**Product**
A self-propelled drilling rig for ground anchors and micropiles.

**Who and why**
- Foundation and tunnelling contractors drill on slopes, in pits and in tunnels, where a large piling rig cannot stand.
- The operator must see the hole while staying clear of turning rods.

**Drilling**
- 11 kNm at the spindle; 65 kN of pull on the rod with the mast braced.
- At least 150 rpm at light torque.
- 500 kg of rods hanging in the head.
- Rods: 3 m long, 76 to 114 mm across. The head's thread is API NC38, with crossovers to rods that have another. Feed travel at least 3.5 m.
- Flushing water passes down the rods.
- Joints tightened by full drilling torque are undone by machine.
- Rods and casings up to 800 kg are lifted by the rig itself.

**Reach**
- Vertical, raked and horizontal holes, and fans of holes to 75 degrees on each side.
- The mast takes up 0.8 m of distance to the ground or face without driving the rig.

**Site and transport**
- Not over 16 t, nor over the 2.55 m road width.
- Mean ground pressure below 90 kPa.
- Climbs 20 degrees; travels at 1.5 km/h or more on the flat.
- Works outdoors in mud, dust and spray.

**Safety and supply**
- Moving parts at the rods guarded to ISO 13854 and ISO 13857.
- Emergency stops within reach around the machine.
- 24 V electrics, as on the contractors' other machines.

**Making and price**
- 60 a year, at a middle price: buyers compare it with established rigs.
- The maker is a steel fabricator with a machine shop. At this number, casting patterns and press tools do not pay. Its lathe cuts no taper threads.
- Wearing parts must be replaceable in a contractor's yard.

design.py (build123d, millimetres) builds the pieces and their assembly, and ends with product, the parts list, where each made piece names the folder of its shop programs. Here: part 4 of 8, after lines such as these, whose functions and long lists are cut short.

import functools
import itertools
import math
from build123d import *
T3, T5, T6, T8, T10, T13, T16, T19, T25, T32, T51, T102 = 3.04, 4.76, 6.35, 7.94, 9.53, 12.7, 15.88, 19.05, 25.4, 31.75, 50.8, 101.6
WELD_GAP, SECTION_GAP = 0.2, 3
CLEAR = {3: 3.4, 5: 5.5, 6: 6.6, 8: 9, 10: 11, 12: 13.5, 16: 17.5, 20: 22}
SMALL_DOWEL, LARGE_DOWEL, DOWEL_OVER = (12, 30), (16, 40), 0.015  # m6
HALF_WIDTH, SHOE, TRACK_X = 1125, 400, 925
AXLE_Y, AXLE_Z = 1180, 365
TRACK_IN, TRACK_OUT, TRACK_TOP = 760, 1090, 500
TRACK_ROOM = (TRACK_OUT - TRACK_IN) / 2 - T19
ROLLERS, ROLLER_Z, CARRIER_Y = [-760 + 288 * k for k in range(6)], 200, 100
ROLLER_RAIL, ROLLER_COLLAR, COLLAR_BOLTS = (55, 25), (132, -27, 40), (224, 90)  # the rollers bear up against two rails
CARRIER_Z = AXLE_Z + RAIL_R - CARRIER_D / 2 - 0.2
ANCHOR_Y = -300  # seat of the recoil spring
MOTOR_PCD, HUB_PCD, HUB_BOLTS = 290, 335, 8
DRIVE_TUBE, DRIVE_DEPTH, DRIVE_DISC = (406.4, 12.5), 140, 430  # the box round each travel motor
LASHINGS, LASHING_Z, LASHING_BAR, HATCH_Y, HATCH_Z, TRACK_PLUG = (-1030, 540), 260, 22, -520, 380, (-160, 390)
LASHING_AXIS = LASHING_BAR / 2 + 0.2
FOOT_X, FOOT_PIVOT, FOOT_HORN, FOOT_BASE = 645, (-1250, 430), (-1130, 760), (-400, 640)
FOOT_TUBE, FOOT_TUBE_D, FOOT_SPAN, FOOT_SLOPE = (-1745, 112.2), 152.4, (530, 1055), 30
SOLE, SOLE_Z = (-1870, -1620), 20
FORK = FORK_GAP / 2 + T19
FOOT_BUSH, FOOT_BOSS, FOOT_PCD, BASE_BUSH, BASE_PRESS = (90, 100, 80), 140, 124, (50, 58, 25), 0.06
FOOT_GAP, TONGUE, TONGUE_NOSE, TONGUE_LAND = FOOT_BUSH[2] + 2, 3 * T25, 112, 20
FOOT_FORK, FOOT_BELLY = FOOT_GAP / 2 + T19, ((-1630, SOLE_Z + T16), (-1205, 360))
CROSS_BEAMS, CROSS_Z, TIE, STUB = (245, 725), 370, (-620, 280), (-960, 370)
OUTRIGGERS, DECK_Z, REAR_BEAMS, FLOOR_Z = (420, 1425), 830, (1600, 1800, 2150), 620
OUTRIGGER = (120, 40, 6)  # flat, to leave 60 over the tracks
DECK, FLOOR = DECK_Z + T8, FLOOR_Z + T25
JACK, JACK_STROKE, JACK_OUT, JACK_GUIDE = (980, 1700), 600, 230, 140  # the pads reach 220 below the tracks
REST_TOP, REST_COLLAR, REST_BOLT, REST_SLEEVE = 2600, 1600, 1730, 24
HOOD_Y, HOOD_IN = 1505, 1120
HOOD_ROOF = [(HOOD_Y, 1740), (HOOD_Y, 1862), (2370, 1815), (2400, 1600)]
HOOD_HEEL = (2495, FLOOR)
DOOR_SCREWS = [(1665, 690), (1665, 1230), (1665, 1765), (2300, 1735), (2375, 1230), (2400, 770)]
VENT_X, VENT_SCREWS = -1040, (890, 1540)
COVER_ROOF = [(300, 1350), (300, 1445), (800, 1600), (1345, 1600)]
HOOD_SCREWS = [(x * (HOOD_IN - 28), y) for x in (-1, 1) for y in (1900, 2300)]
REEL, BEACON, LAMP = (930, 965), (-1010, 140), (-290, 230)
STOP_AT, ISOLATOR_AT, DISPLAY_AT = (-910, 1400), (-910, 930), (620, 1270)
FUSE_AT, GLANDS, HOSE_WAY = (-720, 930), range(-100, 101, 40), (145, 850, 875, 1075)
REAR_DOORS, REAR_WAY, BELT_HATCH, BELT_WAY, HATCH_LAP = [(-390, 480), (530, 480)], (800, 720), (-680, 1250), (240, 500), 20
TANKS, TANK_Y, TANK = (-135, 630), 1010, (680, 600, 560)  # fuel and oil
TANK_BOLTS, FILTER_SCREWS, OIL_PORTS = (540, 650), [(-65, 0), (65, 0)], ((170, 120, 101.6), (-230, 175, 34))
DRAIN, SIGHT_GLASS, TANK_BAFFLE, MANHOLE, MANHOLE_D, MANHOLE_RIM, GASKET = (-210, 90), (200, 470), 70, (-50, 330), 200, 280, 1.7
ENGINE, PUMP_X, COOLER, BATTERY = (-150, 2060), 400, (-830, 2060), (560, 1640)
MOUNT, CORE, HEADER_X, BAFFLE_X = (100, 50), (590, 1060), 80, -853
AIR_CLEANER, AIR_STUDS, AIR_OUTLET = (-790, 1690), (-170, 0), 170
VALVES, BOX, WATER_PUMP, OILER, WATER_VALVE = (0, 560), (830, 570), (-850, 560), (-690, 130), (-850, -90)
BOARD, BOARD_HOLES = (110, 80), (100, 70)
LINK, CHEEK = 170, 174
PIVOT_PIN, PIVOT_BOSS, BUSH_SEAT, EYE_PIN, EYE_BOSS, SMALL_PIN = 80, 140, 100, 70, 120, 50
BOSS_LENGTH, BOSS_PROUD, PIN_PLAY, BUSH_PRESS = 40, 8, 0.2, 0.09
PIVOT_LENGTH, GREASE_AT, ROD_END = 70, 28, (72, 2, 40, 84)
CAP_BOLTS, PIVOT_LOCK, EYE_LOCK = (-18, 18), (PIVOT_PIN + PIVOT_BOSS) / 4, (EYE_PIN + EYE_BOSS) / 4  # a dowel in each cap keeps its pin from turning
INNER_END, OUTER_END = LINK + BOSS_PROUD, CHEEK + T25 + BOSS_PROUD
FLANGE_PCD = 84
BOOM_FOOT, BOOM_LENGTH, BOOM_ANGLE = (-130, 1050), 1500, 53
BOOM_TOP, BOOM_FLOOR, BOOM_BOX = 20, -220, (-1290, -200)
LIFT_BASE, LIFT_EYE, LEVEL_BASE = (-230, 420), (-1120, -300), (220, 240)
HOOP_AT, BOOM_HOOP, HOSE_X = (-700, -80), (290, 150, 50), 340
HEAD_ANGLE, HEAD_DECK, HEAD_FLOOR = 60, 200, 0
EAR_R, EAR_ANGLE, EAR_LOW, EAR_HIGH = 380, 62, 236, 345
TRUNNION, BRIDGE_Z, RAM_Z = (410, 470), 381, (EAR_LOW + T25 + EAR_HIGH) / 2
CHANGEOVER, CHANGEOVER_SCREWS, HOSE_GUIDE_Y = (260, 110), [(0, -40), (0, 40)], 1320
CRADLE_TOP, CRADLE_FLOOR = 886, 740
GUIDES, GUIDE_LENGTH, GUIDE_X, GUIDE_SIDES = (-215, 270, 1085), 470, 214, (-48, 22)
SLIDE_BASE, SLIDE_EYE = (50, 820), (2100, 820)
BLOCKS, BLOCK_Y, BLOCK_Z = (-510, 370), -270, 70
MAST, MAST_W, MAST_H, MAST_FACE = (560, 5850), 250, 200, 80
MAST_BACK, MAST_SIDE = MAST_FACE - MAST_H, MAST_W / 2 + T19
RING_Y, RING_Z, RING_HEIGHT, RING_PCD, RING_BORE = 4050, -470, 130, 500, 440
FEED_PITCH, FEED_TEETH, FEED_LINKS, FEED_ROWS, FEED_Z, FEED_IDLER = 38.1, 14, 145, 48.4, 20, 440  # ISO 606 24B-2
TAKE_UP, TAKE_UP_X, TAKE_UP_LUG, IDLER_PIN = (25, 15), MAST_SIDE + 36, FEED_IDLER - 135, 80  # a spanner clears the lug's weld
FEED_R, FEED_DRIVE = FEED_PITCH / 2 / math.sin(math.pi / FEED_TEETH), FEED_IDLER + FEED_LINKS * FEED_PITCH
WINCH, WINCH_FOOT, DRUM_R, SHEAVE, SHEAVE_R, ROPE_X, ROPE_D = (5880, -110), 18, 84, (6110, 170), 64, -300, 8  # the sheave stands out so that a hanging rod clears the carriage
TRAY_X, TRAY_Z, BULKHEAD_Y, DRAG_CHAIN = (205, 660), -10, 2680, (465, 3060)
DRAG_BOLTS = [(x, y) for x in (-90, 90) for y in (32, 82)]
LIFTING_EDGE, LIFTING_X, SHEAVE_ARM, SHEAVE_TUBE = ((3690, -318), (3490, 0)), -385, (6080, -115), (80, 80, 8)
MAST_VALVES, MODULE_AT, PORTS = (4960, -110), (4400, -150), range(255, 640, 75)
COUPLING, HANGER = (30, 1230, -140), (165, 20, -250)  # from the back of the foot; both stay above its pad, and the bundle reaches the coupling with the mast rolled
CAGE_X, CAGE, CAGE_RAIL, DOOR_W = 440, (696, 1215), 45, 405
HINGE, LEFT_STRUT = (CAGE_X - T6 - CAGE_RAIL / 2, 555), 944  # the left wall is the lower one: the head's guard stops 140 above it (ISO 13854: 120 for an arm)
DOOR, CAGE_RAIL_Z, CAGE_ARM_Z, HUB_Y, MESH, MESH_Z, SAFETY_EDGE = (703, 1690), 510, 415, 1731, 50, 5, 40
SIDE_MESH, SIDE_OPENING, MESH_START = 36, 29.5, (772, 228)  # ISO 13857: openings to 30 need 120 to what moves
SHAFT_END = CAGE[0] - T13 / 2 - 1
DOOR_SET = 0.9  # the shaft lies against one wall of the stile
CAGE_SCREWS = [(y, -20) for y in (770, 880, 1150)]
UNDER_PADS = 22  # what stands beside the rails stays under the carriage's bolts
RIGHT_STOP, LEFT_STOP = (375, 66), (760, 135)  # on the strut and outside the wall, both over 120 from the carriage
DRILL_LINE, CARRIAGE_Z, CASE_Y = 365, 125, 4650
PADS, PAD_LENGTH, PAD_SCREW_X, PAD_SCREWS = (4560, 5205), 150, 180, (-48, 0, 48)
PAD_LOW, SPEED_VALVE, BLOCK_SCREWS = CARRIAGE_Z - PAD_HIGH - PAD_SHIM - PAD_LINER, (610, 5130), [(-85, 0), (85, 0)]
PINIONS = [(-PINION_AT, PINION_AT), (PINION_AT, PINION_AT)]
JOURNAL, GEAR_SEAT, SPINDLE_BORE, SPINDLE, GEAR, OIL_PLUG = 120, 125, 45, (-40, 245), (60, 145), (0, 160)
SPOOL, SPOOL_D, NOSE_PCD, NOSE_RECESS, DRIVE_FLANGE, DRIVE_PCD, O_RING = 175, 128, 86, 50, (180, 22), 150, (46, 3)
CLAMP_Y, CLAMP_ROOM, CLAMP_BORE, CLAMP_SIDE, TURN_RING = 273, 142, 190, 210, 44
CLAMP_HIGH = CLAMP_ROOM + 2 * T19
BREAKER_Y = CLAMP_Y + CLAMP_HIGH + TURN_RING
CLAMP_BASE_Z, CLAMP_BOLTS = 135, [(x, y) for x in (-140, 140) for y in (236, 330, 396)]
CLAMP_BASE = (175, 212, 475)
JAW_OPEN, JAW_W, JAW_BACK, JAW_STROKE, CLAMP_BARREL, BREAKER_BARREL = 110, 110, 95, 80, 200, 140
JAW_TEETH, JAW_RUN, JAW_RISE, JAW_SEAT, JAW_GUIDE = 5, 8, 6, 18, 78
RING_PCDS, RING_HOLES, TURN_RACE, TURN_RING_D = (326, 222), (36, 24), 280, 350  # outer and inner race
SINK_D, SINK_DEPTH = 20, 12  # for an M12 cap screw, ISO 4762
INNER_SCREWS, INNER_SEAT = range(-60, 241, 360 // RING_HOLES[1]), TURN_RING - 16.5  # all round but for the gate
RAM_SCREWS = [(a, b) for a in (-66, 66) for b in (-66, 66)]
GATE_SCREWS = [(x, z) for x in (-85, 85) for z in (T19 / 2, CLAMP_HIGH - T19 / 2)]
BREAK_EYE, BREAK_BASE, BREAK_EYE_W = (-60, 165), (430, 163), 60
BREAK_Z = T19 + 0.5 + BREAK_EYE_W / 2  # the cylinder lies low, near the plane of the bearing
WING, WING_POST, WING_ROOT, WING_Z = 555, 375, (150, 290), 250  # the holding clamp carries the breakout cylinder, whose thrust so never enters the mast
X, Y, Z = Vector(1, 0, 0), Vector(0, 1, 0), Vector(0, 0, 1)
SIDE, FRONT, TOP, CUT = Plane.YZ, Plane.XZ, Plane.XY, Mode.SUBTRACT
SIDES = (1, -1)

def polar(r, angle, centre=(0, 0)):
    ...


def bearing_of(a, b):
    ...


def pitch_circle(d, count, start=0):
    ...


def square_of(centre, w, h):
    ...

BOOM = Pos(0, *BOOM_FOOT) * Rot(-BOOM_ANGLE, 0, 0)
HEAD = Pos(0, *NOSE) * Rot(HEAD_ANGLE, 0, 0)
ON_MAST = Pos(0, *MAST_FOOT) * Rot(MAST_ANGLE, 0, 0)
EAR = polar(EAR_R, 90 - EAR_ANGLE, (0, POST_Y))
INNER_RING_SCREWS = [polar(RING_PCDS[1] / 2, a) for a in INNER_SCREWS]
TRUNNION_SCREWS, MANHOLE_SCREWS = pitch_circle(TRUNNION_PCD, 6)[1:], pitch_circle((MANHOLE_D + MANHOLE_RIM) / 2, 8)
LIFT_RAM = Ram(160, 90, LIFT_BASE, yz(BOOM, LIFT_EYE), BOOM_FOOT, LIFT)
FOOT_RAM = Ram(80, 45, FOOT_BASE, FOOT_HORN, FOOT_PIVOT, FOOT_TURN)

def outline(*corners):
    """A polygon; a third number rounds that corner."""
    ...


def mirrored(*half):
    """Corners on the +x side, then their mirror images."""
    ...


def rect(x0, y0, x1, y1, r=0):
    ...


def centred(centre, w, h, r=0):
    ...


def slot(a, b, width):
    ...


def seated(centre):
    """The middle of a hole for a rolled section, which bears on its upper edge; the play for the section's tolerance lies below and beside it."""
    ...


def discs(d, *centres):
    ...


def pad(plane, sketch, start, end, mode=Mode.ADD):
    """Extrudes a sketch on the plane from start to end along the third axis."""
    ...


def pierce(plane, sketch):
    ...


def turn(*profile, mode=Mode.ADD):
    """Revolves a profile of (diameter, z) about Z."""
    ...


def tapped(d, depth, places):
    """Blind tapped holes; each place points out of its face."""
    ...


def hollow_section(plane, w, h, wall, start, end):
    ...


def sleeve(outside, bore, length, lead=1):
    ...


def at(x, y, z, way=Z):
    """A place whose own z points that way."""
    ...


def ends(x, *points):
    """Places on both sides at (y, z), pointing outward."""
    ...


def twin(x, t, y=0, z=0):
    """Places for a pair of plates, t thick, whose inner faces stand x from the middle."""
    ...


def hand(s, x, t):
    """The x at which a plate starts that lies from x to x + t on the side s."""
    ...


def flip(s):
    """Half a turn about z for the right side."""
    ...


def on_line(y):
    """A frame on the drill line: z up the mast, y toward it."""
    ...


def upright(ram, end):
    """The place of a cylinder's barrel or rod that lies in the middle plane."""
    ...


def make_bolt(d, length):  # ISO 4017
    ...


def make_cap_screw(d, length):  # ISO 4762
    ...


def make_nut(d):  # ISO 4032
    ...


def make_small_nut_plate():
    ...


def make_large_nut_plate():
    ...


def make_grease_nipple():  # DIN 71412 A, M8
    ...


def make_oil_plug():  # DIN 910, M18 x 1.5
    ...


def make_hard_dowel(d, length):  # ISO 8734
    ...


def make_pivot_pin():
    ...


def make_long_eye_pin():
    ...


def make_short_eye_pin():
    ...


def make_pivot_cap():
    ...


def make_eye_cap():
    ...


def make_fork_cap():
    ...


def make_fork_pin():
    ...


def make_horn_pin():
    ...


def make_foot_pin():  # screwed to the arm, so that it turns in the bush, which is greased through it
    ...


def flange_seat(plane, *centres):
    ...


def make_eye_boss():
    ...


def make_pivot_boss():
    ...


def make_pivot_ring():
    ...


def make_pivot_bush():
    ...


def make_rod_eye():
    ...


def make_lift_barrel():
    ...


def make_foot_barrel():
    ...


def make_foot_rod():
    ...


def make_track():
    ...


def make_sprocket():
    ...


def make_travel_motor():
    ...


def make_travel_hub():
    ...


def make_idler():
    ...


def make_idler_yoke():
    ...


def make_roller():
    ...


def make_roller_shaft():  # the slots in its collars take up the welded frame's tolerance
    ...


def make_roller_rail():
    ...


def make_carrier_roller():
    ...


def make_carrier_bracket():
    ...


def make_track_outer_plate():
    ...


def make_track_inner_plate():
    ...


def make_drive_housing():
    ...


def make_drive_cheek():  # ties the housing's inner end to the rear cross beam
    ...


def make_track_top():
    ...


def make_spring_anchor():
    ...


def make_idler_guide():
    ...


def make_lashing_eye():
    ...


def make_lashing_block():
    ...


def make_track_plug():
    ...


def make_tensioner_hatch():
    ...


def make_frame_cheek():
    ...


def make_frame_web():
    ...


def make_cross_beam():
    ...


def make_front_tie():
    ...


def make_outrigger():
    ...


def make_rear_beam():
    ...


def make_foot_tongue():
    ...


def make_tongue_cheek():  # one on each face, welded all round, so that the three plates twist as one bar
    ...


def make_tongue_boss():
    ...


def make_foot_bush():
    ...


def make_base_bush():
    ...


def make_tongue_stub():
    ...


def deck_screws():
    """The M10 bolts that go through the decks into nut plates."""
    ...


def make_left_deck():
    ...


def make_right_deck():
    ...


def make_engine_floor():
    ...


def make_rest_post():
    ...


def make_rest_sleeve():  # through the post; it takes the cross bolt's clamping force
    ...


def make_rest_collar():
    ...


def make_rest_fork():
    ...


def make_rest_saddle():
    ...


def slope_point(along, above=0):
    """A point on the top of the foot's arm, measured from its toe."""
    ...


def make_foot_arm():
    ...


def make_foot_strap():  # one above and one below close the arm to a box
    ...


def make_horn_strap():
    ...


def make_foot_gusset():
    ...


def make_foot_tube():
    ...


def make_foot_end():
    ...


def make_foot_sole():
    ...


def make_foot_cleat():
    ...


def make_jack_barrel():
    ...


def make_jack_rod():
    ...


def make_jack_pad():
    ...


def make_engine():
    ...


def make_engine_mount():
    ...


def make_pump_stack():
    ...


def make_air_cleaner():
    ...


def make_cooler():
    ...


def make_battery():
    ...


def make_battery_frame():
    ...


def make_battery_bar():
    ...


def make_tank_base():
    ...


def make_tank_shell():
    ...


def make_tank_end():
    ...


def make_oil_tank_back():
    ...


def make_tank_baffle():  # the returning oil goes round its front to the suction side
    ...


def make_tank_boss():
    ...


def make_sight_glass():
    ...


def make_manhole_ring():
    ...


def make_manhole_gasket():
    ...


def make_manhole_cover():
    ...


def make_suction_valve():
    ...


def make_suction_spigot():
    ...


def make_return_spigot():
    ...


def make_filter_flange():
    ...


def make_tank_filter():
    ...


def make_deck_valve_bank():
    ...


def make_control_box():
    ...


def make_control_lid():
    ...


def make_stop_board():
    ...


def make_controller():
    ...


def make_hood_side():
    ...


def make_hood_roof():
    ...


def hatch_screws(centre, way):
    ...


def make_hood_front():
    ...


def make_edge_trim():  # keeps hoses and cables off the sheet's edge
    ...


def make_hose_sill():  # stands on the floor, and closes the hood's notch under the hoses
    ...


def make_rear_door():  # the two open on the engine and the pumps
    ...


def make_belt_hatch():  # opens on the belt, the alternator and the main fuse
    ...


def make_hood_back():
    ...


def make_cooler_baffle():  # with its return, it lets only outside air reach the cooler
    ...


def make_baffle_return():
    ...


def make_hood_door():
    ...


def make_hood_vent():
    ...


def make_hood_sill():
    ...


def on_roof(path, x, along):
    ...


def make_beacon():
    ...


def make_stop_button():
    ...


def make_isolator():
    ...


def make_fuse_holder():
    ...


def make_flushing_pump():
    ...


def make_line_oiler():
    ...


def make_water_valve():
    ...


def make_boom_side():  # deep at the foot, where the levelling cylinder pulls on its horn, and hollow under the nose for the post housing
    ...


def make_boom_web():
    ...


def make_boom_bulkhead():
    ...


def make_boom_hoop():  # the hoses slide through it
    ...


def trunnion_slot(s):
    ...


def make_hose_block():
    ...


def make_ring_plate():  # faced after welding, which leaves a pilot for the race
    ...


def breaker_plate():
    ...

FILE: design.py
def make_breaker_bottom():
    with BuildPart() as p:
        breaker_plate()
        pierce(TOP, discs(12, *INNER_RING_SCREWS) + discs(SMALL_PIN, BREAK_EYE))
    return p.part


def make_breaker_top():
    with BuildPart() as p:
        breaker_plate()
        flange_seat(TOP, BREAK_EYE)
    return p.part


def wing_outline(*root):
    top = BREAKER_Y + BREAK_Z + FORK + 16
    return outline((WING, 370, 60), (WING, top, 10), (WING_POST, top, 10), (WING_POST, CLAMP_BASE[2], 35), *root)


def make_clamp_base():  # its holes leave play: it is centred on a rod in the head, and its bolts are then tightened
    half, low, high = CLAMP_BASE
    with BuildPart() as p:
        pad(TOP, wing_outline((-half, high), (-half, low), (half + 40, low, 40)), 0, T19)
        pierce(TOP, discs(CLEAR[20], *CLAMP_BOLTS))
    return p.part


def make_clamp_wing():
    (near, far), low, high = WING_ROOT, CLAMP_Y + T19, CLAMP_Y + CLAMP_HIGH - T19
    with BuildPart() as p:
        pad(TOP, wing_outline((far, CLAMP_BASE[2]), (far, high), (near, high), (near, low), (far + 60, low, 60)), 0, T19)
    return p.part


def make_breakout_lug():
    with BuildPart() as p:
        pad(FRONT, rect(WING_POST, CLAMP_BASE_Z + T19, WING, WING_Z), 0, T19)
        pierce(FRONT, discs(SMALL_PIN, (BREAK_BASE[0], DRILL_LINE - BREAK_BASE[1])))
    return p.part


def make_eye_spacer():  # keeps the breakout cylinder's eye down on its pin
    with BuildPart() as p:
        sleeve(65, SMALL_PIN + 0.5, CLAMP_ROOM - BREAK_EYE_W - 1)
    return p.part


def make_clamp_side():
    with BuildPart() as p:
        pad(TOP, centred((0, 0), CLAMP_HIGH - 16, 180, 8), 0, T25)
        pierce(TOP, discs(64) + discs(16, *RAM_SCREWS))
    return p.part


def make_jaw_guide():  # takes the string's torque off the ram
    with BuildPart() as p:
        pad(FRONT, rect(JAW_GUIDE, T19, CLAMP_SIDE, CLAMP_HIGH - T19), -T25 / 2, T25 / 2)
    return p.part


def make_clamp_gate():
    with BuildPart() as p:
        pad(FRONT, rect(-115, 1, 115, CLAMP_HIGH - 1, 8), -T13, 0)
        pierce(FRONT, [centred((0, CLAMP_HIGH / 2), 150, 84, 25), *[slot((x, z), (x, 2 * z - CLAMP_HIGH / 2), CLEAR[10]) for x, z in GATE_SCREWS]])
    return p.part


def make_jaw():
    steps, run, rise = JAW_TEETH, JAW_RUN, JAW_RISE
    teeth = [point for k in range(steps) for point in ((-rise * k, JAW_W / 2 - run * (steps - k)), (-rise * (k + 1), JAW_W / 2 - run * (steps - k)))]
    half = [*teeth, (-rise * steps, JAW_W / 2), (JAW_BACK, JAW_W / 2)]
    with BuildPart() as p:
        pad(TOP, outline(*half, *[(x, -y) for x, y in half[::-1]]), 0.5 - CLAMP_ROOM / 2, CLAMP_ROOM / 2 - 0.5)
        pierce(SIDE, discs(CLEAR[16]))
        pad(SIDE, discs(26), -1, JAW_SEAT, CUT)
    return p.part


def jaw_barrel(length):
    home = length - 14
    with BuildPart() as p:
        pad(TOP, centred((0, 0), 164, 164, 14), 0, 20)
        turn((0, 0), (140, 0), (140, length - 4), (132, length), (0, length))
        pad(TOP, discs(110), home - JAW_STROKE - 25.5, home + 0.5, CUT)
        pad(TOP, discs(60.2), 0, home, CUT)
        pad(TOP, discs(CLEAR[16], *RAM_SCREWS), 0, 20, CUT)
    return p.part


def jaw_ram(length):
    tip, home = JAW_OPEN + JAW_BACK - CLAMP_SIDE - T25, length - 14
    with BuildPart() as p:
        turn((0, tip), (60, tip), (60, home - 25), (109.8, home - 25), (109.8, home), (0, home))
        tapped(16, 28, [at(0, 0, tip, -Z)])
    return p.part


def make_clamp_barrel():
    return jaw_barrel(CLAMP_BARREL)


def make_clamp_ram():
    return jaw_ram(CLAMP_BARREL)


def make_breaker_barrel():
    return jaw_barrel(BREAKER_BARREL)


def make_breaker_ram():
    return jaw_ram(BREAKER_BARREL)


def turn_race(gap):
    low, high = TURN_RING / 2 - 6 - gap, TURN_RING / 2 + 6 + gap
    return [(TURN_RACE - 6 + gap, low), (TURN_RACE + 6 + gap, low), (TURN_RACE + 6 + gap, high), (TURN_RACE - 6 + gap, high)]


def make_turn_ring_outer():
    race = turn_race(0.2)
    with BuildPart() as p:
        turn((race[0][0], 0), *race, (race[0][0], TURN_RING - 3), (TURN_RING_D, TURN_RING - 3), (TURN_RING_D, 0))
        pierce(TOP, discs(12, *pitch_circle(RING_PCDS[0], RING_HOLES[0])))
    return p.part


def make_turn_ring_inner():
    race, holes = turn_race(0), pitch_circle(RING_PCDS[1], RING_HOLES[1])
    with BuildPart() as p:
        turn((CLAMP_BORE, 3), (race[0][0], 3), *race, (race[0][0], TURN_RING), (CLAMP_BORE, TURN_RING))
        pierce(TOP, discs(CLEAR[12], *holes))
        pad(TOP, discs(SINK_D, *holes), 0, INNER_SEAT, CUT)
    return p.part


# Guard cage

def make_cage_flange():
    with BuildPart() as p:
        pad(SIDE, rect(CAGE[0] - 16, -90, CAGE[1] + 16, UNDER_PADS, 10), 0, T10)
        pierce(SIDE, discs(CLEAR[12], *CAGE_SCREWS))
    return p.part


def make_cage_bracket():
    root, (x, z) = MAST_SIDE + T10, HINGE
    with BuildPart() as p:
        pad(FRONT, outline((root, -70), (190, -70, 20), (250, 15, 60), (CAGE_X - T6, 70), (CAGE_X - T6, z - 45),
            (x + 36, z - 30, 20), (x + 36, z + 36, 30), (x - 40, z + 36, 30), (x - 40, 210, 70), (root + 10, 150, 30), (root + 10, 50), (root, 40)), -T13 / 2, T13 / 2)
        pierce(FRONT, discs(23, HINGE))
    return p.part


def make_cage_strut():
    root = MAST_SIDE + T10
    with BuildPart() as p:
        pad(FRONT, outline((root, -80), (230, -80, 40), (CAGE_X - T6, 60), (CAGE_X - T6, 150), (230, UNDER_PADS, 40), (root, UNDER_PADS)), -T13 / 2, T13 / 2)
        pierce(FRONT, discs(CLEAR[12], RIGHT_STOP))
    return p.part


def cage_side(strut, *holes):
    low, high, end, top, (y0, z0) = CAGE[0] - 16, strut + 16, HUB_Y + 115, CAGE_RAIL_Z - 8, MESH_START
    mesh = [(y, z) for y in range(y0, high - 60, SIDE_MESH) for z in range(z0, 430, SIDE_MESH) if y < 1150 and z - z0 < y - y0 + 3.5 * SIDE_MESH]
    strip = [(DOOR[1], top, 8), (DOOR[1], top + 50, 15), (DOOR[0] + 20, top + 50, 15), (DOOR[0] + 20, top, 8)]  # covers the hinge's gap
    with BuildPart() as p:
        pad(SIDE, outline((low, 65, 15), (high, 50, 15), (high, CAGE_ARM_Z, 40), (1420, 450, 200), (end, CAGE_ARM_Z, 25), (end, top), *strip, (low, top)), 0, T6)
        pierce(SIDE, [centred(c, SIDE_OPENING, SIDE_OPENING, 3) for c in mesh] + [centred((y, top + 26), 26, 20, 3) for y in range(y0, DOOR[1] - 50, SIDE_MESH)] + list(holes))
    return p.part


def make_left_cage_side():
    return cage_side(LEFT_STRUT, *discs(CLEAR[12], LEFT_STOP))


def make_cage_side():
    return cage_side(CAGE[1])


def make_cage_rail():
    with BuildPart() as p:
        pad(FRONT, rect(-CAGE_RAIL / 2, -25, CAGE_RAIL / 2, 0), CAGE[0] + T13 / 2, HUB_Y + 115)
        pierce(TOP, discs(CLEAR[10], (0, HUB_Y + 55), (0, HUB_Y + 95)))
    return p.part


def make_door_stile():
    with BuildPart() as p:
        hollow_section(FRONT, 30, 30, 3, DOOR[0], HUB_Y - 1)
    return p.part


def make_door_rail():
    with BuildPart() as p:
        hollow_section(SIDE, 30, 30, 3, 15, DOOR_W - 30)
    return p.part


def make_door_post():
    with BuildPart() as p:
        hollow_section(FRONT, 30, 30, 3, *DOOR)
        pad(TOP, discs(CLEAR[8], *[(0, sum(DOOR) / 2 + y) for y in range(-360, 361, 180)]), 0, 15, CUT)
    return p.part


def make_door_shaft():
    with BuildPart() as p:
        pad(FRONT, discs(22), SHAFT_END, HUB_Y + 30)
        pierce(TOP, discs(CLEAR[8], (0, HUB_Y + 16)))
        tapped(12, 20, [at(0, SHAFT_END, 0, -Y)])
    return p.part


def make_hinge_cap():
    with BuildPart() as p:
        pad(TOP, discs(38), 0, T5)
        pierce(TOP, discs(CLEAR[12]))
    return p.part


def make_door_panel():
    half = (DOOR[1] - DOOR[0]) / 2 - 30 - WELD_GAP / 2
    mesh = [(70 + MESH * i, MESH * (k - 6.5)) for i in range(6) for k in range(14)] + [(70, s * MESH * k) for s in SIDES for k in (7.5, 8.5)]
    with BuildPart() as p:
        pad(TOP, rect(15 + WELD_GAP / 2, -half, DOOR_W - 30 - WELD_GAP / 2, half, 5), 0, T3)
        pierce(TOP, [centred(c, MESH - 6, MESH - 6, 2) for c in mesh])
    return p.part


def make_door_pane():  # behind the mesh; it keeps fingers from the head, which passes close by
    half = (DOOR[1] - DOOR[0]) / 2 - 35
    with BuildPart() as p:
        pad(TOP, rect(20, -half, DOOR_W - 35, half, 5), -4, 0)
    return p.part


def make_safety_edge():  # on the door's top, past which the head comes in
    with BuildPart() as p:
        pad(SIDE, outline((0, -13), (SAFETY_EDGE, -13, 12), (SAFETY_EDGE, 13, 12), (0, 13)), 20, DOOR_W)
    return p.part


def make_door_actuator():
    with BuildPart() as p:
        pad(FRONT, outline(*mirrored((36, CAGE_RAIL_Z - HINGE[1]), (36, 36, 28))), 36, 115)
        pad(FRONT, discs(24.2), 36, 90, CUT)
        pad(FRONT, discs(34.2), 69.8, 90.2, CUT)
        tapped(10, 16, [at(0, y, CAGE_RAIL_Z - HINGE[1], -Z) for y in (55, 95)])
    return p.part

def make_door_hub():
    with BuildPart() as p:
        pad(FRONT, centred((0, 0), 40, 40, 6), 0, 35.7)
        pad(FRONT, discs(24), 35.7, 90)
        pad(FRONT, discs(34), 70, 90)
        pad(FRONT, discs(22.1), 0, 31, CUT)
        pad(TOP, discs(CLEAR[8], (0, 16)), 0, 20, CUT)
        pad(TOP, discs(8, (0, 16)), -20, 0, CUT)
    return p.part


if __name__ == "__main__":
    bolt, screw, nut = map(functools.cache, (make_bolt, make_cap_screw, make_nut))
    eye_boss, pivot_boss, pivot_ring, bush = make_eye_boss(), make_pivot_boss(), make_pivot_ring(), make_pivot_bush()
    pivot_pin, long_pin, short_pin, fork_pin = make_pivot_pin(), make_long_eye_pin(), make_short_eye_pin(), make_fork_pin()
    pivot_cap, eye_cap, fork_cap = make_pivot_cap(), make_eye_cap(), make_fork_cap()
    ring_plate, lashing_eye, hose_block, jaw, clamp_side, gate = make_ring_plate(), make_lashing_eye(), make_hose_block(), make_jaw(), make_clamp_side(), make_clamp_gate()

    small_nut, large_nut, nipple, rod_eye, tank_shell, tank_end_plate = make_small_nut_plate(), make_large_nut_plate(), make_grease_nipple(), make_rod_eye(), make_tank_shell(), make_tank_end()
    tank_base, filter_flange, jaw_guide, tank_boss, oil_plug, oil_glass = make_tank_base(), make_filter_flange(), make_jaw_guide(), make_tank_boss(), make_oil_plug(), make_sight_glass()
    small_dowel, large_dowel, lashing_block, stop_button = make_hard_dowel(*SMALL_DOWEL), make_hard_dowel(*LARGE_DOWEL), make_lashing_block(), make_stop_button()

    def spread(piece, places, frames=(Location(),)):
        return [frame * place * piece for frame in (frames if isinstance(frames, (list, tuple)) else [frames]) for place in places]

    def up(z, points, way=Z):
        return [at(x, y, z, way) for x, y in points]

    def across(x, points, way=X):
        return [at(x, y, z, way) for y, z in points]

    def along(y, points, way=Y):
        return [at(x, y, z, way) for x, z in points]

    outer_cap, inner_cap = OUTER_END + 0.3, INNER_END + 0.3
    cap_bolts = lambda x, pin: [cap * Pos(u, 0, T13) for cap in ends(x, pin) for u in CAP_BOLTS]
    cap_dowels = lambda x, pin, lock: [cap * Pos(0, lock, T13 - SMALL_DOWEL[1]) for cap in ends(x, pin)]
    lashings = [at(s * (TRACK_OUT + LASHING_AXIS), y, LASHING_Z, s * X) * Rot(0, 0, 90 * s) for y in LASHINGS for s in SIDES]
    lifting_eye = ON_MAST * at(LIFTING_X - T13 - LASHING_AXIS, 3300, 60, -X) * Rot(0, 0, -90)
    tracks = [Pos(s * TRACK_X, 0, 0) for s in SIDES]
    drives = [at(s * (TRACK_IN + T19), AXLE_Y, AXLE_Z, s * X) * Rot(0, 0, 90) for s in SIDES]
    idlers = [Pos(s * TRACK_X, -AXLE_Y, AXLE_Z) for s in SIDES]
    feet = [Pos(s * FOOT_X, 0, 0) for s in SIDES]
    foot_pins = lambda point: [at(s * FOOT_X, *point, s * X) for s in SIDES]
    pin_places = lambda fork: ([Pos(0, 0, fork + 0.3)], [at(0, 0, -fork - 0.3, -Z)], [at(0, 0, -fork - 0.3 - T8, -Z)])
    (fork_head, fork_end, fork_bolt), (horn_head, horn_end, horn_bolt) = pin_places(FORK), pin_places(FOOT_FORK)
    foot_flanges = [at(s * (FOOT_X - FOOT_FORK), *FOOT_PIVOT, -s * X) * Rot(0, 0, 90) for s in SIDES]
    horn_lean = bearing_of(FOOT_PIVOT, FOOT_HORN) - math.degrees(math.asin(30 / math.dist(FOOT_PIVOT, FOOT_HORN)))
    horn = polar(190, horn_lean, polar(85, horn_lean + 90, FOOT_PIVOT))
    foot_width = FOOT_SPAN[1] - FOOT_SPAN[0]
    foot_starts = [Pos(hand(s, FOOT_SPAN[0], foot_width), 0, 0) for s in SIDES]
    mirror_x = lambda s: Rot(0, 0 if s > 0 else 180, 0)
    jacks = [Pos(s * JACK[0], JACK[1], FLOOR) for s in SIDES]
    tanks = [Pos(x, TANK_Y, DECK) for x in TANKS]
    tank_front, tank_back, tank_top = Pos(0, 8 - TANK[1] / 2, T5), Pos(0, TANK[1] / 2 - 8 - T5, T5), T5 + TANK[2]
    tank_hatches = [Pos(x, TANK_Y, COVER_ROOF[-1][1]) for x in TANKS]
    oil_back = tanks[1] * tank_back
    manhole, sight_glass = (oil_back * at(x, T5, z, Y) for x, z in (MANHOLE, SIGHT_GLASS))
    greased = lambda *pivots: [at(s * (LINK - PIVOT_LENGTH + GREASE_AT), y - PIVOT_BOSS / 2, z, -Y) for y, z in pivots for s in SIDES]
    box = Pos(*BOX, DECK)
    hood_back = Pos(0, *HOOD_ROOF[-1]) * Rot(bearing_of(HOOD_ROOF[-1], HOOD_HEEL), 0, 0)
    hatch_bolts = [hood_back * place for door in REAR_DOORS for place in up(0, hatch_screws(door, REAR_WAY))] + along(HOOD_Y, hatch_screws(BELT_HATCH, BELT_WAY), -Y)
    pump = at(PUMP_X, ENGINE[1], FLOOR + 330, X)
    rest = Pos(0, OUTRIGGERS[1], 0)
    battery_rods = [(BATTERY[0] + x, BATTERY[1] + 60) for x in (-290, 290)]
    panel_y = COVER_ROOF[0][0]
    ears = [HEAD * Pos(s * EAR[0], EAR[1], EAR_HIGH + T25) for s in SIDES]
    trunnions = [HEAD * Pos(s * TRUNNION[0], TRUNNION[1], 0) * Rot(0, 0, trunnion_slot(s)) * at(0, 0, z, way) for s in SIDES for z, way in ((HEAD_DECK - T25, -Z), (BRIDGE_Z + 2 * T25, Z))]
    changeovers = [HEAD * place for place in ends(CHEEK + T25, CHANGEOVER)]
    flange_screws = up(12, pitch_circle(FLANGE_PCD, 3))
    blocks = [HEAD * Pos(x, BLOCK_Y, BLOCK_Z + T13 / 2) for x in BLOCKS]
    guides = [HEAD * Pos(s * GUIDE_X, y, CRADLE_TOP + T19) * flip(s) for y in GUIDES for s in SIDES]
    slide_pin = HEAD * at(0, *SLIDE_EYE, X)
    ring = ON_MAST * Pos(0, RING_Y, RING_Z)
    gearbox = ON_MAST * at(MAST_SIDE, FEED_DRIVE, FEED_Z, X)
    feed_bearing = ON_MAST * at(-MAST_W / 2, FEED_DRIVE, FEED_Z, X)
    take_ups = [(s * TAKE_UP_X, FEED_Z) for s in SIDES]
    drag_bolts = [(DRAG_CHAIN[0] + x, DRAG_CHAIN[1] + y) for x, y in DRAG_BOLTS]
    sheave = ON_MAST * at(ROPE_X, *SHEAVE, -X)
    foot_back = ON_MAST * Pos(0, 0, MAST_BACK - 5 - T13)
    coupling = foot_back * Pos(*COUPLING)
    cage_stops = [ON_MAST * at(CAGE_X, *LEFT_STOP, X), ON_MAST * at(-RIGHT_STOP[0], CAGE[1] + T13 / 2, RIGHT_STOP[1], Y)]
    mast_valves = ON_MAST * at(-MAST_W / 2 - T16, *MAST_VALVES, -X) * Rot(0, 0, 90)
    case = on_line(CASE_Y)
    nose, adapter = case * Pos(0, 0, SPINDLE[0]), case * Pos(0, 0, SPINDLE[0] - SPOOL)
    pinions = [case * Pos(x, y, 0) for x, y in PINIONS]
    meshing = [case * Pos(x, y, 0) * Rot(0, 0, bearing_of((x, y), (0, 0))) for x, y in PINIONS]
    pads = [ON_MAST * Pos(s * PAD_SCREW_X, y, PAD_LOW) * flip(s) for y in PADS for s in SIDES]
    speed_valve = ON_MAST * Pos(*SPEED_VALVE, CARRIAGE_Z + T25)
    clamp, breaker = on_line(CLAMP_Y), on_line(BREAKER_Y)
    clamp_sides = [flip(s) * at(CLAMP_SIDE, 0, CLAMP_HIGH / 2, X) for s in SIDES]
    clamp_rams = [side * Pos(0, 0, T25) for side in clamp_sides]
    ram_screws = [ram * place for ram in clamp_rams for place in up(20, RAM_SCREWS)]
    jaws = [flip(s) * Pos(JAW_OPEN, 0, CLAMP_HIGH / 2) for s in SIDES]
    jaw_guides = [flip(s) * Pos(0, side * (JAW_W + 1 + T25) / 2, 0) for s in SIDES for side in SIDES]
    jaw_screws = [place * at(JAW_SEAT, 0, 0, -X) for place in jaws]
    breakout_base = breaker * Pos(*BREAK_BASE, BREAK_Z)
    breakout_eye = breaker * Pos(*BREAK_EYE, CLAMP_HIGH)
    hinges = [ON_MAST * Pos(s * HINGE[0], 0, HINGE[1]) for s in SIDES]
    leaves = [hinge * Pos(0, sum(DOOR) / 2, DOOR_SET) * flip(-s) for s, hinge in zip(SIDES, hinges)]

    assembly = Compound(children=[
        # Main frame with both track frames
        Pos(0, 60, 0) * make_frame_web(),  # Frame web-1
        *spread(make_frame_cheek(), twin(CHEEK, T25)),  # Frame cheek
        *spread(pivot_ring, ends(CHEEK, BOOM_FOOT)),  # Pivot ring
        *spread(eye_boss, ends(OUTER_END - BOSS_LENGTH, LIFT_BASE)),  # Eye boss
        *spread(make_cross_beam(), [Pos(0, y, CROSS_Z) for y in CROSS_BEAMS]),  # Cross beam
        Pos(0, *TIE) * make_front_tie(),  # Front tie-1
        *spread(make_foot_tongue(), twin(FOOT_X - T25 / 2, T25)),  # Foot tongue
        *spread(make_tongue_cheek(), twin(T25 / 2, T25), feet),  # Tongue cheek
        *spread(make_tongue_boss(), [Pos(0, 0, -FOOT_BUSH[2] / 2)], foot_pins(FOOT_PIVOT)),  # Tongue boss
        *spread(make_tongue_stub(), twin(FOOT_X + TONGUE / 2, TRACK_IN - FOOT_X - TONGUE / 2, *STUB)),  # Tongue stub
        *spread(make_drive_cheek(), twin(TRACK_IN - DRIVE_DEPTH - T19, T19)),  # Drive cheek
        *spread(make_drive_housing(), twin(TRACK_IN - DRIVE_DEPTH, DRIVE_DEPTH, AXLE_Y, AXLE_Z)),  # Drive housing
        *spread(make_track_inner_plate(), twin(TRACK_IN, T19)),  # Track inner plate
        *spread(make_spring_anchor(), [Pos(0, ANCHOR_Y, 0)], tracks),  # Spring anchor
        *spread(make_track_outer_plate(), twin(TRACK_OUT - T19, T19)),  # Track outer plate
        *spread(make_idler_guide(), [Pos(a * (TRACK_ROOM - 20), 0, b * 58) for a in SIDES for b in SIDES], idlers),  # Idler guide
        *spread(make_roller_rail(), [Pos(0, 0, ROLLER_Z + ROLLER_COLLAR[2] + ROLLER_RAIL[1] / 2) * mirror_x(s) for s in SIDES], tracks),  # Roller rail
        *spread(make_track_top(), [Pos(0, 0, TRACK_TOP)], tracks),  # Track top
        *spread(lashing_block, lashings),  # Lashing block
        *spread(lashing_eye, lashings),  # Lashing eye
        *spread(make_outrigger(), [Pos(0, y, DECK_Z - OUTRIGGER[1] / 2) for y in OUTRIGGERS]),  # Outrigger
        *spread(make_rear_beam(), [Pos(0, y, FLOOR_Z - 50) for y in REAR_BEAMS]),  # Rear beam
        Pos(0, 0, DECK_Z) * make_left_deck(),  # Left deck-1
        Pos(0, 0, DECK_Z) * make_right_deck(),  # Right deck-1
        *spread(large_nut, up(DECK_Z, sum(deck_screws(), []), -Z)),  # Large nut plate
        Pos(0, 0, FLOOR_Z) * make_engine_floor(),  # Engine floor-1
        Pos(*BATTERY, FLOOR) * make_battery_frame(),  # Battery frame-1
        Pos(0, HOOD_Y, 0) * make_hose_sill(),  # Hose sill-1
        rest * Pos(0, 0, DECK) * make_rest_post(),  # Rest post-1
        rest * Pos(*seated((0, 0)), REST_COLLAR) * make_rest_collar(),  # Rest collar-1
        rest * Pos(*seated((0, 0)), REST_BOLT) * make_rest_sleeve(),  # Rest sleeve-1
        rest * Pos(*seated((0, 0))) * at(66 + SECTION_GAP / 2, 0, REST_BOLT, X) * bolt(16, 160),  # Bolt M16x160-1
        rest * Pos(*seated((0, 0))) * at(-66 - SECTION_GAP / 2, 0, REST_BOLT, -X) * nut(16),  # Nut M16-1
        *spread(make_rest_fork(), [Pos(0, y, REST_TOP - 30) for y in (60, -60 - T13)], rest),  # Rest fork
        rest * Pos(0, 0, REST_TOP) * make_rest_saddle(),  # Rest saddle-1

        # Running gear
        *spread(make_idler_yoke(), idlers),  # Idler yoke
        *spread(make_idler(), [at(0, 0, 0, X)], idlers),  # Idler
        *spread(bolt(16, 45), along(ANCHOR_Y + T19, [(-88, AXLE_Z), (88, AXLE_Z)]), tracks),  # Bolt M16x45
        *spread(make_roller(), across(0, [(y, ROLLER_Z) for y in ROLLERS]), tracks),  # Track roller
        *spread(make_roller_shaft(), [Pos(0, y, ROLLER_Z) for y in ROLLERS], tracks),  # Roller shaft
        *spread(bolt(16, 90), up(ROLLER_Z + ROLLER_COLLAR[1], [place for y in ROLLERS for place in square_of((0, y), *COLLAR_BOLTS)], -Z), tracks),  # Bolt M16x90
        *spread(make_carrier_bracket(), [Pos(0, CARRIER_Y, TRACK_TOP + T13)], tracks),  # Carrier bracket
        *spread(make_carrier_roller(), [Pos(0, CARRIER_Y, CARRIER_Z)], tracks),  # Carrier roller
        *spread(bolt(12, 25), up(TRACK_TOP + T13 + 12, [(-115, CARRIER_Y), (115, CARRIER_Y)]), tracks),  # Bolt M12x25
        *spread(make_tensioner_hatch(), twin(TRACK_OUT, T6, HATCH_Y, HATCH_Z)),  # Tensioner hatch
        *spread(bolt(10, 25), ends(TRACK_OUT + T6, (HATCH_Y - 95, HATCH_Z), (HATCH_Y + 95, HATCH_Z))),  # Bolt M10x25
        *spread(make_track_plug(), ends(TRACK_OUT, TRACK_PLUG)),  # Track plug
        *spread(make_travel_motor(), drives),  # Travel motor
        *spread(make_travel_hub(), drives),  # Travel hub
        *spread(bolt(16, 45), up(-T19, pitch_circle(MOTOR_PCD, HUB_BOLTS, 22.5), -Z), drives),  # Bolt M16x45
        *spread(make_sprocket(), [Pos(0, 0, TRACK_ROOM - T25 / 2)], drives),  # Sprocket
        *spread(bolt(16, 50), up(TRACK_ROOM + T25 / 2, pitch_circle(HUB_PCD, HUB_BOLTS)), drives),  # Bolt M16x50

        # Feet and jacks
        *spread(make_foot_tube(), [Pos(0, *FOOT_TUBE)], foot_starts),  # Foot tube
        *spread(make_foot_arm(), twin(FOOT_GAP / 2, T19), feet),  # Foot arm
        *spread(make_foot_sole(), [Pos(0, 0, SOLE_Z)], foot_starts),  # Foot sole
        *spread(make_foot_end(), [Pos(-T10, 0, 0), Pos(foot_width, 0, 0)], foot_starts),  # Foot end
        *spread(make_foot_cleat(), [Pos(0, y, 0) for y in (SOLE[0] + 10, SOLE[1] - 10 - T13)], foot_starts),  # Foot cleat
        *spread(make_foot_gusset(), [Pos(s * (FOOT_X + FOOT_FORK), *FOOT_TUBE) * Rot(FOOT_SLOPE, 0, 0) * Pos(0, 0, (FOOT_TUBE_D + T10) / 2) * mirror_x(s) for s in SIDES]),  # Foot gusset
        *spread(make_foot_strap(), [Pos(0, *slope_point(0, T10 / 2)) * Rot(FOOT_SLOPE, 0, 0), Pos(0, *FOOT_BELLY[0]) * Rot(bearing_of(*FOOT_BELLY), 0, 0) * Pos(0, 12, -T10 / 2)], feet),  # Foot strap
        *spread(make_horn_strap(), [Pos(0, *horn) * Rot(horn_lean, 0, 0)], feet),  # Horn strap
        *spread(make_foot_bush(), [Pos(0, 0, -FOOT_BUSH[2] / 2)], foot_pins(FOOT_PIVOT)),  # Foot bush
        *spread(make_base_bush(), [Pos(0, 0, -BASE_BUSH[2] / 2)], foot_pins(FOOT_BASE)),  # Base bush
        *spread(make_foot_pin(), foot_flanges),  # Foot pin
        *spread(bolt(10, 30), up(12, pitch_circle(FOOT_PCD, 3)), foot_flanges),  # Bolt M10x30
        *spread(nipple, [Pos(0, 0, 12)], foot_flanges),  # Grease nipple
        *spread(make_foot_barrel(), [foot * upright(FOOT_RAM, FOOT_BASE) * mirror_x(s) for s, foot in zip(SIDES, feet)]),  # Foot barrel
        *spread(make_foot_rod(), [upright(FOOT_RAM, FOOT_HORN)], feet),  # Foot rod
        *spread(fork_pin, fork_head, foot_pins(FOOT_BASE)),  # Fork pin
        *spread(fork_cap, fork_end, foot_pins(FOOT_BASE)),  # Fork cap
        *spread(bolt(12, 25), fork_bolt, foot_pins(FOOT_BASE)),  # Bolt M12x25
        *spread(make_horn_pin(), horn_head, foot_pins(FOOT_HORN)),  # Horn pin
        *spread(fork_cap, horn_end, foot_pins(FOOT_HORN)),  # Fork cap
        *spread(bolt(12, 25), horn_bolt, foot_pins(FOOT_HORN)),  # Bolt M12x25
        *spread(make_track(), [Pos(0, 0, AXLE_Z)], tracks),  # Track
        *spread(make_jack_barrel(), jacks),  # Jack barrel
        *spread(make_jack_rod(), jacks),  # Jack rod
        *spread(bolt(16, 45), up(20, square_of((0, 0), 150, 60)), jacks),  # Bolt M16x45
        *spread(make_jack_pad(), [Pos(0, 0, -JACK_OUT - 36)], jacks),  # Jack pad
        *spread(bolt(20, 50), [at(0, 0, -JACK_OUT - 20, -Z)], jacks),  # Bolt M20x50

        # Power pack
        *spread(make_engine_mount(), up(FLOOR, square_of(ENGINE, 700, 480))),  # Engine mount
        Pos(*ENGINE, FLOOR) * make_engine(),  # Engine-1
        *spread(bolt(16, 45), up(FLOOR + MOUNT[1] + 24, square_of(ENGINE, 700, 480))),  # Bolt M16x45
        pump * make_pump_stack(),  # Pump stack-1
        *spread(bolt(12, 35), up(16, pitch_circle(400, 4, 45)), pump),  # Bolt M12x35
        Pos(*COOLER, FLOOR) * make_cooler(),  # Cooler-1
        *spread(bolt(10, 30), up(FLOOR + 12, square_of(COOLER, 170, 480))),  # Bolt M10x30
        *spread(make_battery(), up(FLOOR, [(BATTERY[0] + x, BATTERY[1]) for x in (-130, 130)])),  # Battery
        Pos(BATTERY[0], BATTERY[1] + 60, FLOOR + 205) * make_battery_bar(),  # Battery bar-1
        *spread(bolt(10, 230), up(FLOOR + 205 + T6, battery_rods)),  # Bolt M10x230
        *spread(tank_shell, [Pos(0, 0, T5)], tanks[0]),  # Tank shell
        *spread(tank_end_plate, [tank_front, tank_back], tanks[0]),  # Tank end
        *spread(tank_base, tanks[:1]),  # Tank base
        *spread(filter_flange, [Pos(0, 0, tank_top)], tanks[0]),  # Filter flange
        *spread(tank_shell, [Pos(0, 0, T5)], tanks[1]),  # Tank shell
        *spread(tank_end_plate, [tank_front], tanks[1]),  # Tank end
        oil_back * make_oil_tank_back(),  # Oil tank back-1
        oil_back * Pos(OIL_PORTS[0][0], 0, OIL_PORTS[0][1]) * make_suction_spigot(),  # Suction spigot-1
        oil_back * Pos(OIL_PORTS[1][0], 0, OIL_PORTS[1][1]) * make_return_spigot(),  # Return spigot-1
        *spread(tank_base, tanks[1:]),  # Tank base
        *spread(filter_flange, [Pos(0, 0, tank_top)], tanks[1]),  # Filter flange
        oil_back * Pos(TANK_BAFFLE, 0, 0) * make_tank_baffle(),  # Tank baffle-1
        *spread(tank_boss, [*[tank * at(*DRAIN, 0, -Z) for tank in tanks], sight_glass]),  # Tank boss
        *spread(oil_plug, [at(*DRAIN, -T19, -Z)], tanks),  # Oil plug
        *spread(oil_glass, [Pos(0, 0, T19)], sight_glass),  # Sight glass
        manhole * make_manhole_ring(),  # Manhole ring-1
        manhole * Pos(0, 0, T13) * make_manhole_gasket(),  # Manhole gasket-1
        manhole * Pos(0, 0, T13 + GASKET) * make_manhole_cover(),  # Manhole cover-1
        *spread(bolt(8, 20), up(T13 + GASKET + T6, MANHOLE_SCREWS), manhole),  # Bolt M8x20
        oil_back * at(OIL_PORTS[0][0], 60, OIL_PORTS[0][1], Y) * make_suction_valve(),  # Suction valve-1
        *spread(bolt(10, 25), up(DECK + T5, deck_screws()[1])),  # Bolt M10x25
        *spread(make_tank_filter(), [Pos(0, 0, tank_top + T16)], tanks),  # Tank filter
        *spread(bolt(8, 20), up(tank_top + T16 + 10, FILTER_SCREWS), tanks),  # Bolt M8x20
        Pos(*VALVES, DECK) * make_deck_valve_bank(),  # Deck valve bank-1
        box * make_control_box(),  # Control box-1
        *spread(bolt(8, 12), up(4, square_of((0, 0), 330, 140)), box),  # Bolt M8x12
        box * Pos(-72, 0, 16) * make_stop_board(),  # Stop board-1
        *spread(screw(3, 8), up(17.6, square_of((-72, 0), *BOARD_HOLES)), box),  # Screw M3x8
        box * Pos(65, 0, 16) * make_controller(),  # Controller-1
        *spread(screw(5, 12), up(20, [(65, -50), (65, 50)]), box),  # Screw M5x12
        box * Pos(0, 0, 100) * make_control_lid(),  # Control lid-1
        *spread(screw(5, 12), up(104, square_of((0, 0), 280, 150)), box),  # Screw M5x12
        Pos(*WATER_PUMP, DECK) * make_flushing_pump(),  # Flushing pump-1
        Pos(*OILER, DECK) * make_line_oiler(),  # Line oiler-1
        Pos(*WATER_VALVE, DECK) * make_water_valve(),  # Water valve-1
        *spread(bolt(10, 30), up(DECK + 12, deck_screws()[0])),  # Bolt M10x30

        # Hood
        make_hood_roof(),  # Hood roof-1
        *spread(make_hood_side(), twin(HOOD_IN, T5)),  # Hood side
        Pos(0, HOOD_Y, 0) * make_hood_front(),  # Hood front-1
        hood_back * make_hood_back(),  # Hood back-1
        Pos(BAFFLE_X, 0, 0) * make_cooler_baffle(),  # Cooler baffle-1
        make_baffle_return(),  # Baffle return-1
        *spread(make_hood_sill(), [Pos(s * HOOD_IN, 2100, FLOOR) * flip(-s) for s in SIDES]),  # Hood sill
        *spread(small_nut, ends(HOOD_IN - T10, *DOOR_SCREWS)),  # Small nut plate
        *spread(small_nut, [at(0, 0, -T3, -Z)], hatch_bolts),  # Small nut plate
        Pos(0, HOOD_Y, 0) * make_edge_trim(),  # Edge trim-1
        on_roof(HOOD_ROOF, *BEACON) * make_beacon(),  # Beacon-1
        *spread(nut(12), [at(0, 0, -T3, -Z)], on_roof(HOOD_ROOF, *BEACON)),  # Nut M12
        Pos(VENT_X, HOOD_Y - T3, 0) * make_hood_vent(),  # Hood vent-1
        *spread(bolt(8, 16), along(HOOD_Y - T3, [(VENT_X, z) for z in VENT_SCREWS], -Y)),  # Bolt M8x16
        *spread(nut(8), along(HOOD_Y + T3, [(VENT_X, z) for z in VENT_SCREWS])),  # Nut M8
        *spread(stop_button, along(HOOD_Y, [STOP_AT], -Y)),  # Stop button
        *spread(make_isolator(), along(HOOD_Y, [ISOLATOR_AT], -Y)),  # Isolator
        Pos(AIR_CLEANER[0], HOOD_Y, AIR_CLEANER[1]) * make_air_cleaner(),  # Air cleaner-1
        *spread(nut(12), along(HOOD_Y + T3, [STOP_AT, ISOLATOR_AT, *[(AIR_CLEANER[0] + x, AIR_CLEANER[1]) for x in AIR_STUDS]])),  # Nut M12
        *spread(make_fuse_holder(), along(HOOD_Y + T3, [FUSE_AT])),  # Fuse holder
        *spread(nut(12), along(HOOD_Y, [FUSE_AT], -Y)),  # Nut M12
        *spread(bolt(10, 25), up(FLOOR + 5, HOOD_SCREWS)),  # Bolt M10x25
        *spread(make_hood_door(), twin(HOOD_IN + T5, T3)),  # Hood door
        *spread(bolt(8, 16), ends(HOOD_IN + T5 + T3, *DOOR_SCREWS)),  # Bolt M8x16
        *spread(make_rear_door(), up(0, REAR_DOORS), hood_back),  # Rear door
        *spread(make_belt_hatch(), along(HOOD_Y, [BELT_HATCH], -Y)),  # Belt hatch
        *spread(bolt(8, 16), [Pos(0, 0, T3)], hatch_bolts),  # Bolt M8x16

        # Boom
        *spread(make_boom_web(), [Pos(0, 0, BOOM_FLOOR)], BOOM),  # Boom web
        *spread(make_boom_side(), twin(LINK - T25, T25), BOOM),  # Boom side
        *spread(pivot_boss, ends(LINK - PIVOT_LENGTH, (0, 0), (-BOOM_LENGTH, 0)), BOOM),  # Pivot boss
        *spread(eye_boss, ends(INNER_END - BOSS_LENGTH, LIFT_EYE, LEVEL_BASE), BOOM),  # Eye boss
        *spread(make_boom_bulkhead(), [Pos(0, y, 0) for y in (BOOM_BOX[0] + 15, BOOM_BOX[1] - 15 - T16)], BOOM),  # Boom bulkhead
        *spread(make_boom_web(), [Pos(0, 0, BOOM_TOP - T16)], BOOM),  # Boom web
        *spread(make_boom_hoop(), [Pos(s * LINK, *HOOP_AT) * flip(s) * Rot(90, 0, 0) * Pos(0, -BOOM_HOOP[1] / 2, 0) for s in SIDES], BOOM),  # Boom hoop
        *spread(bush, ends(LINK, (0, 0), (-BOOM_LENGTH, 0)), BOOM),  # Pivot bush
        *spread(nipple, greased((0, 0), (-BOOM_LENGTH, 0)), BOOM),  # Grease nipple
        *spread(pivot_pin, across(0, [BOOM_FOOT])),  # Pivot pin
        *spread(pivot_cap, ends(outer_cap, BOOM_FOOT)),  # Pivot cap
        *spread(bolt(16, 40), cap_bolts(outer_cap, BOOM_FOOT)),  # Bolt M16x40
        *spread(small_dowel, cap_dowels(outer_cap, BOOM_FOOT, PIVOT_LOCK)),  # Dowel 12x30
        upright(LIFT_RAM, LIFT_RAM.base) * make_lift_barrel(),  # Lift barrel-1
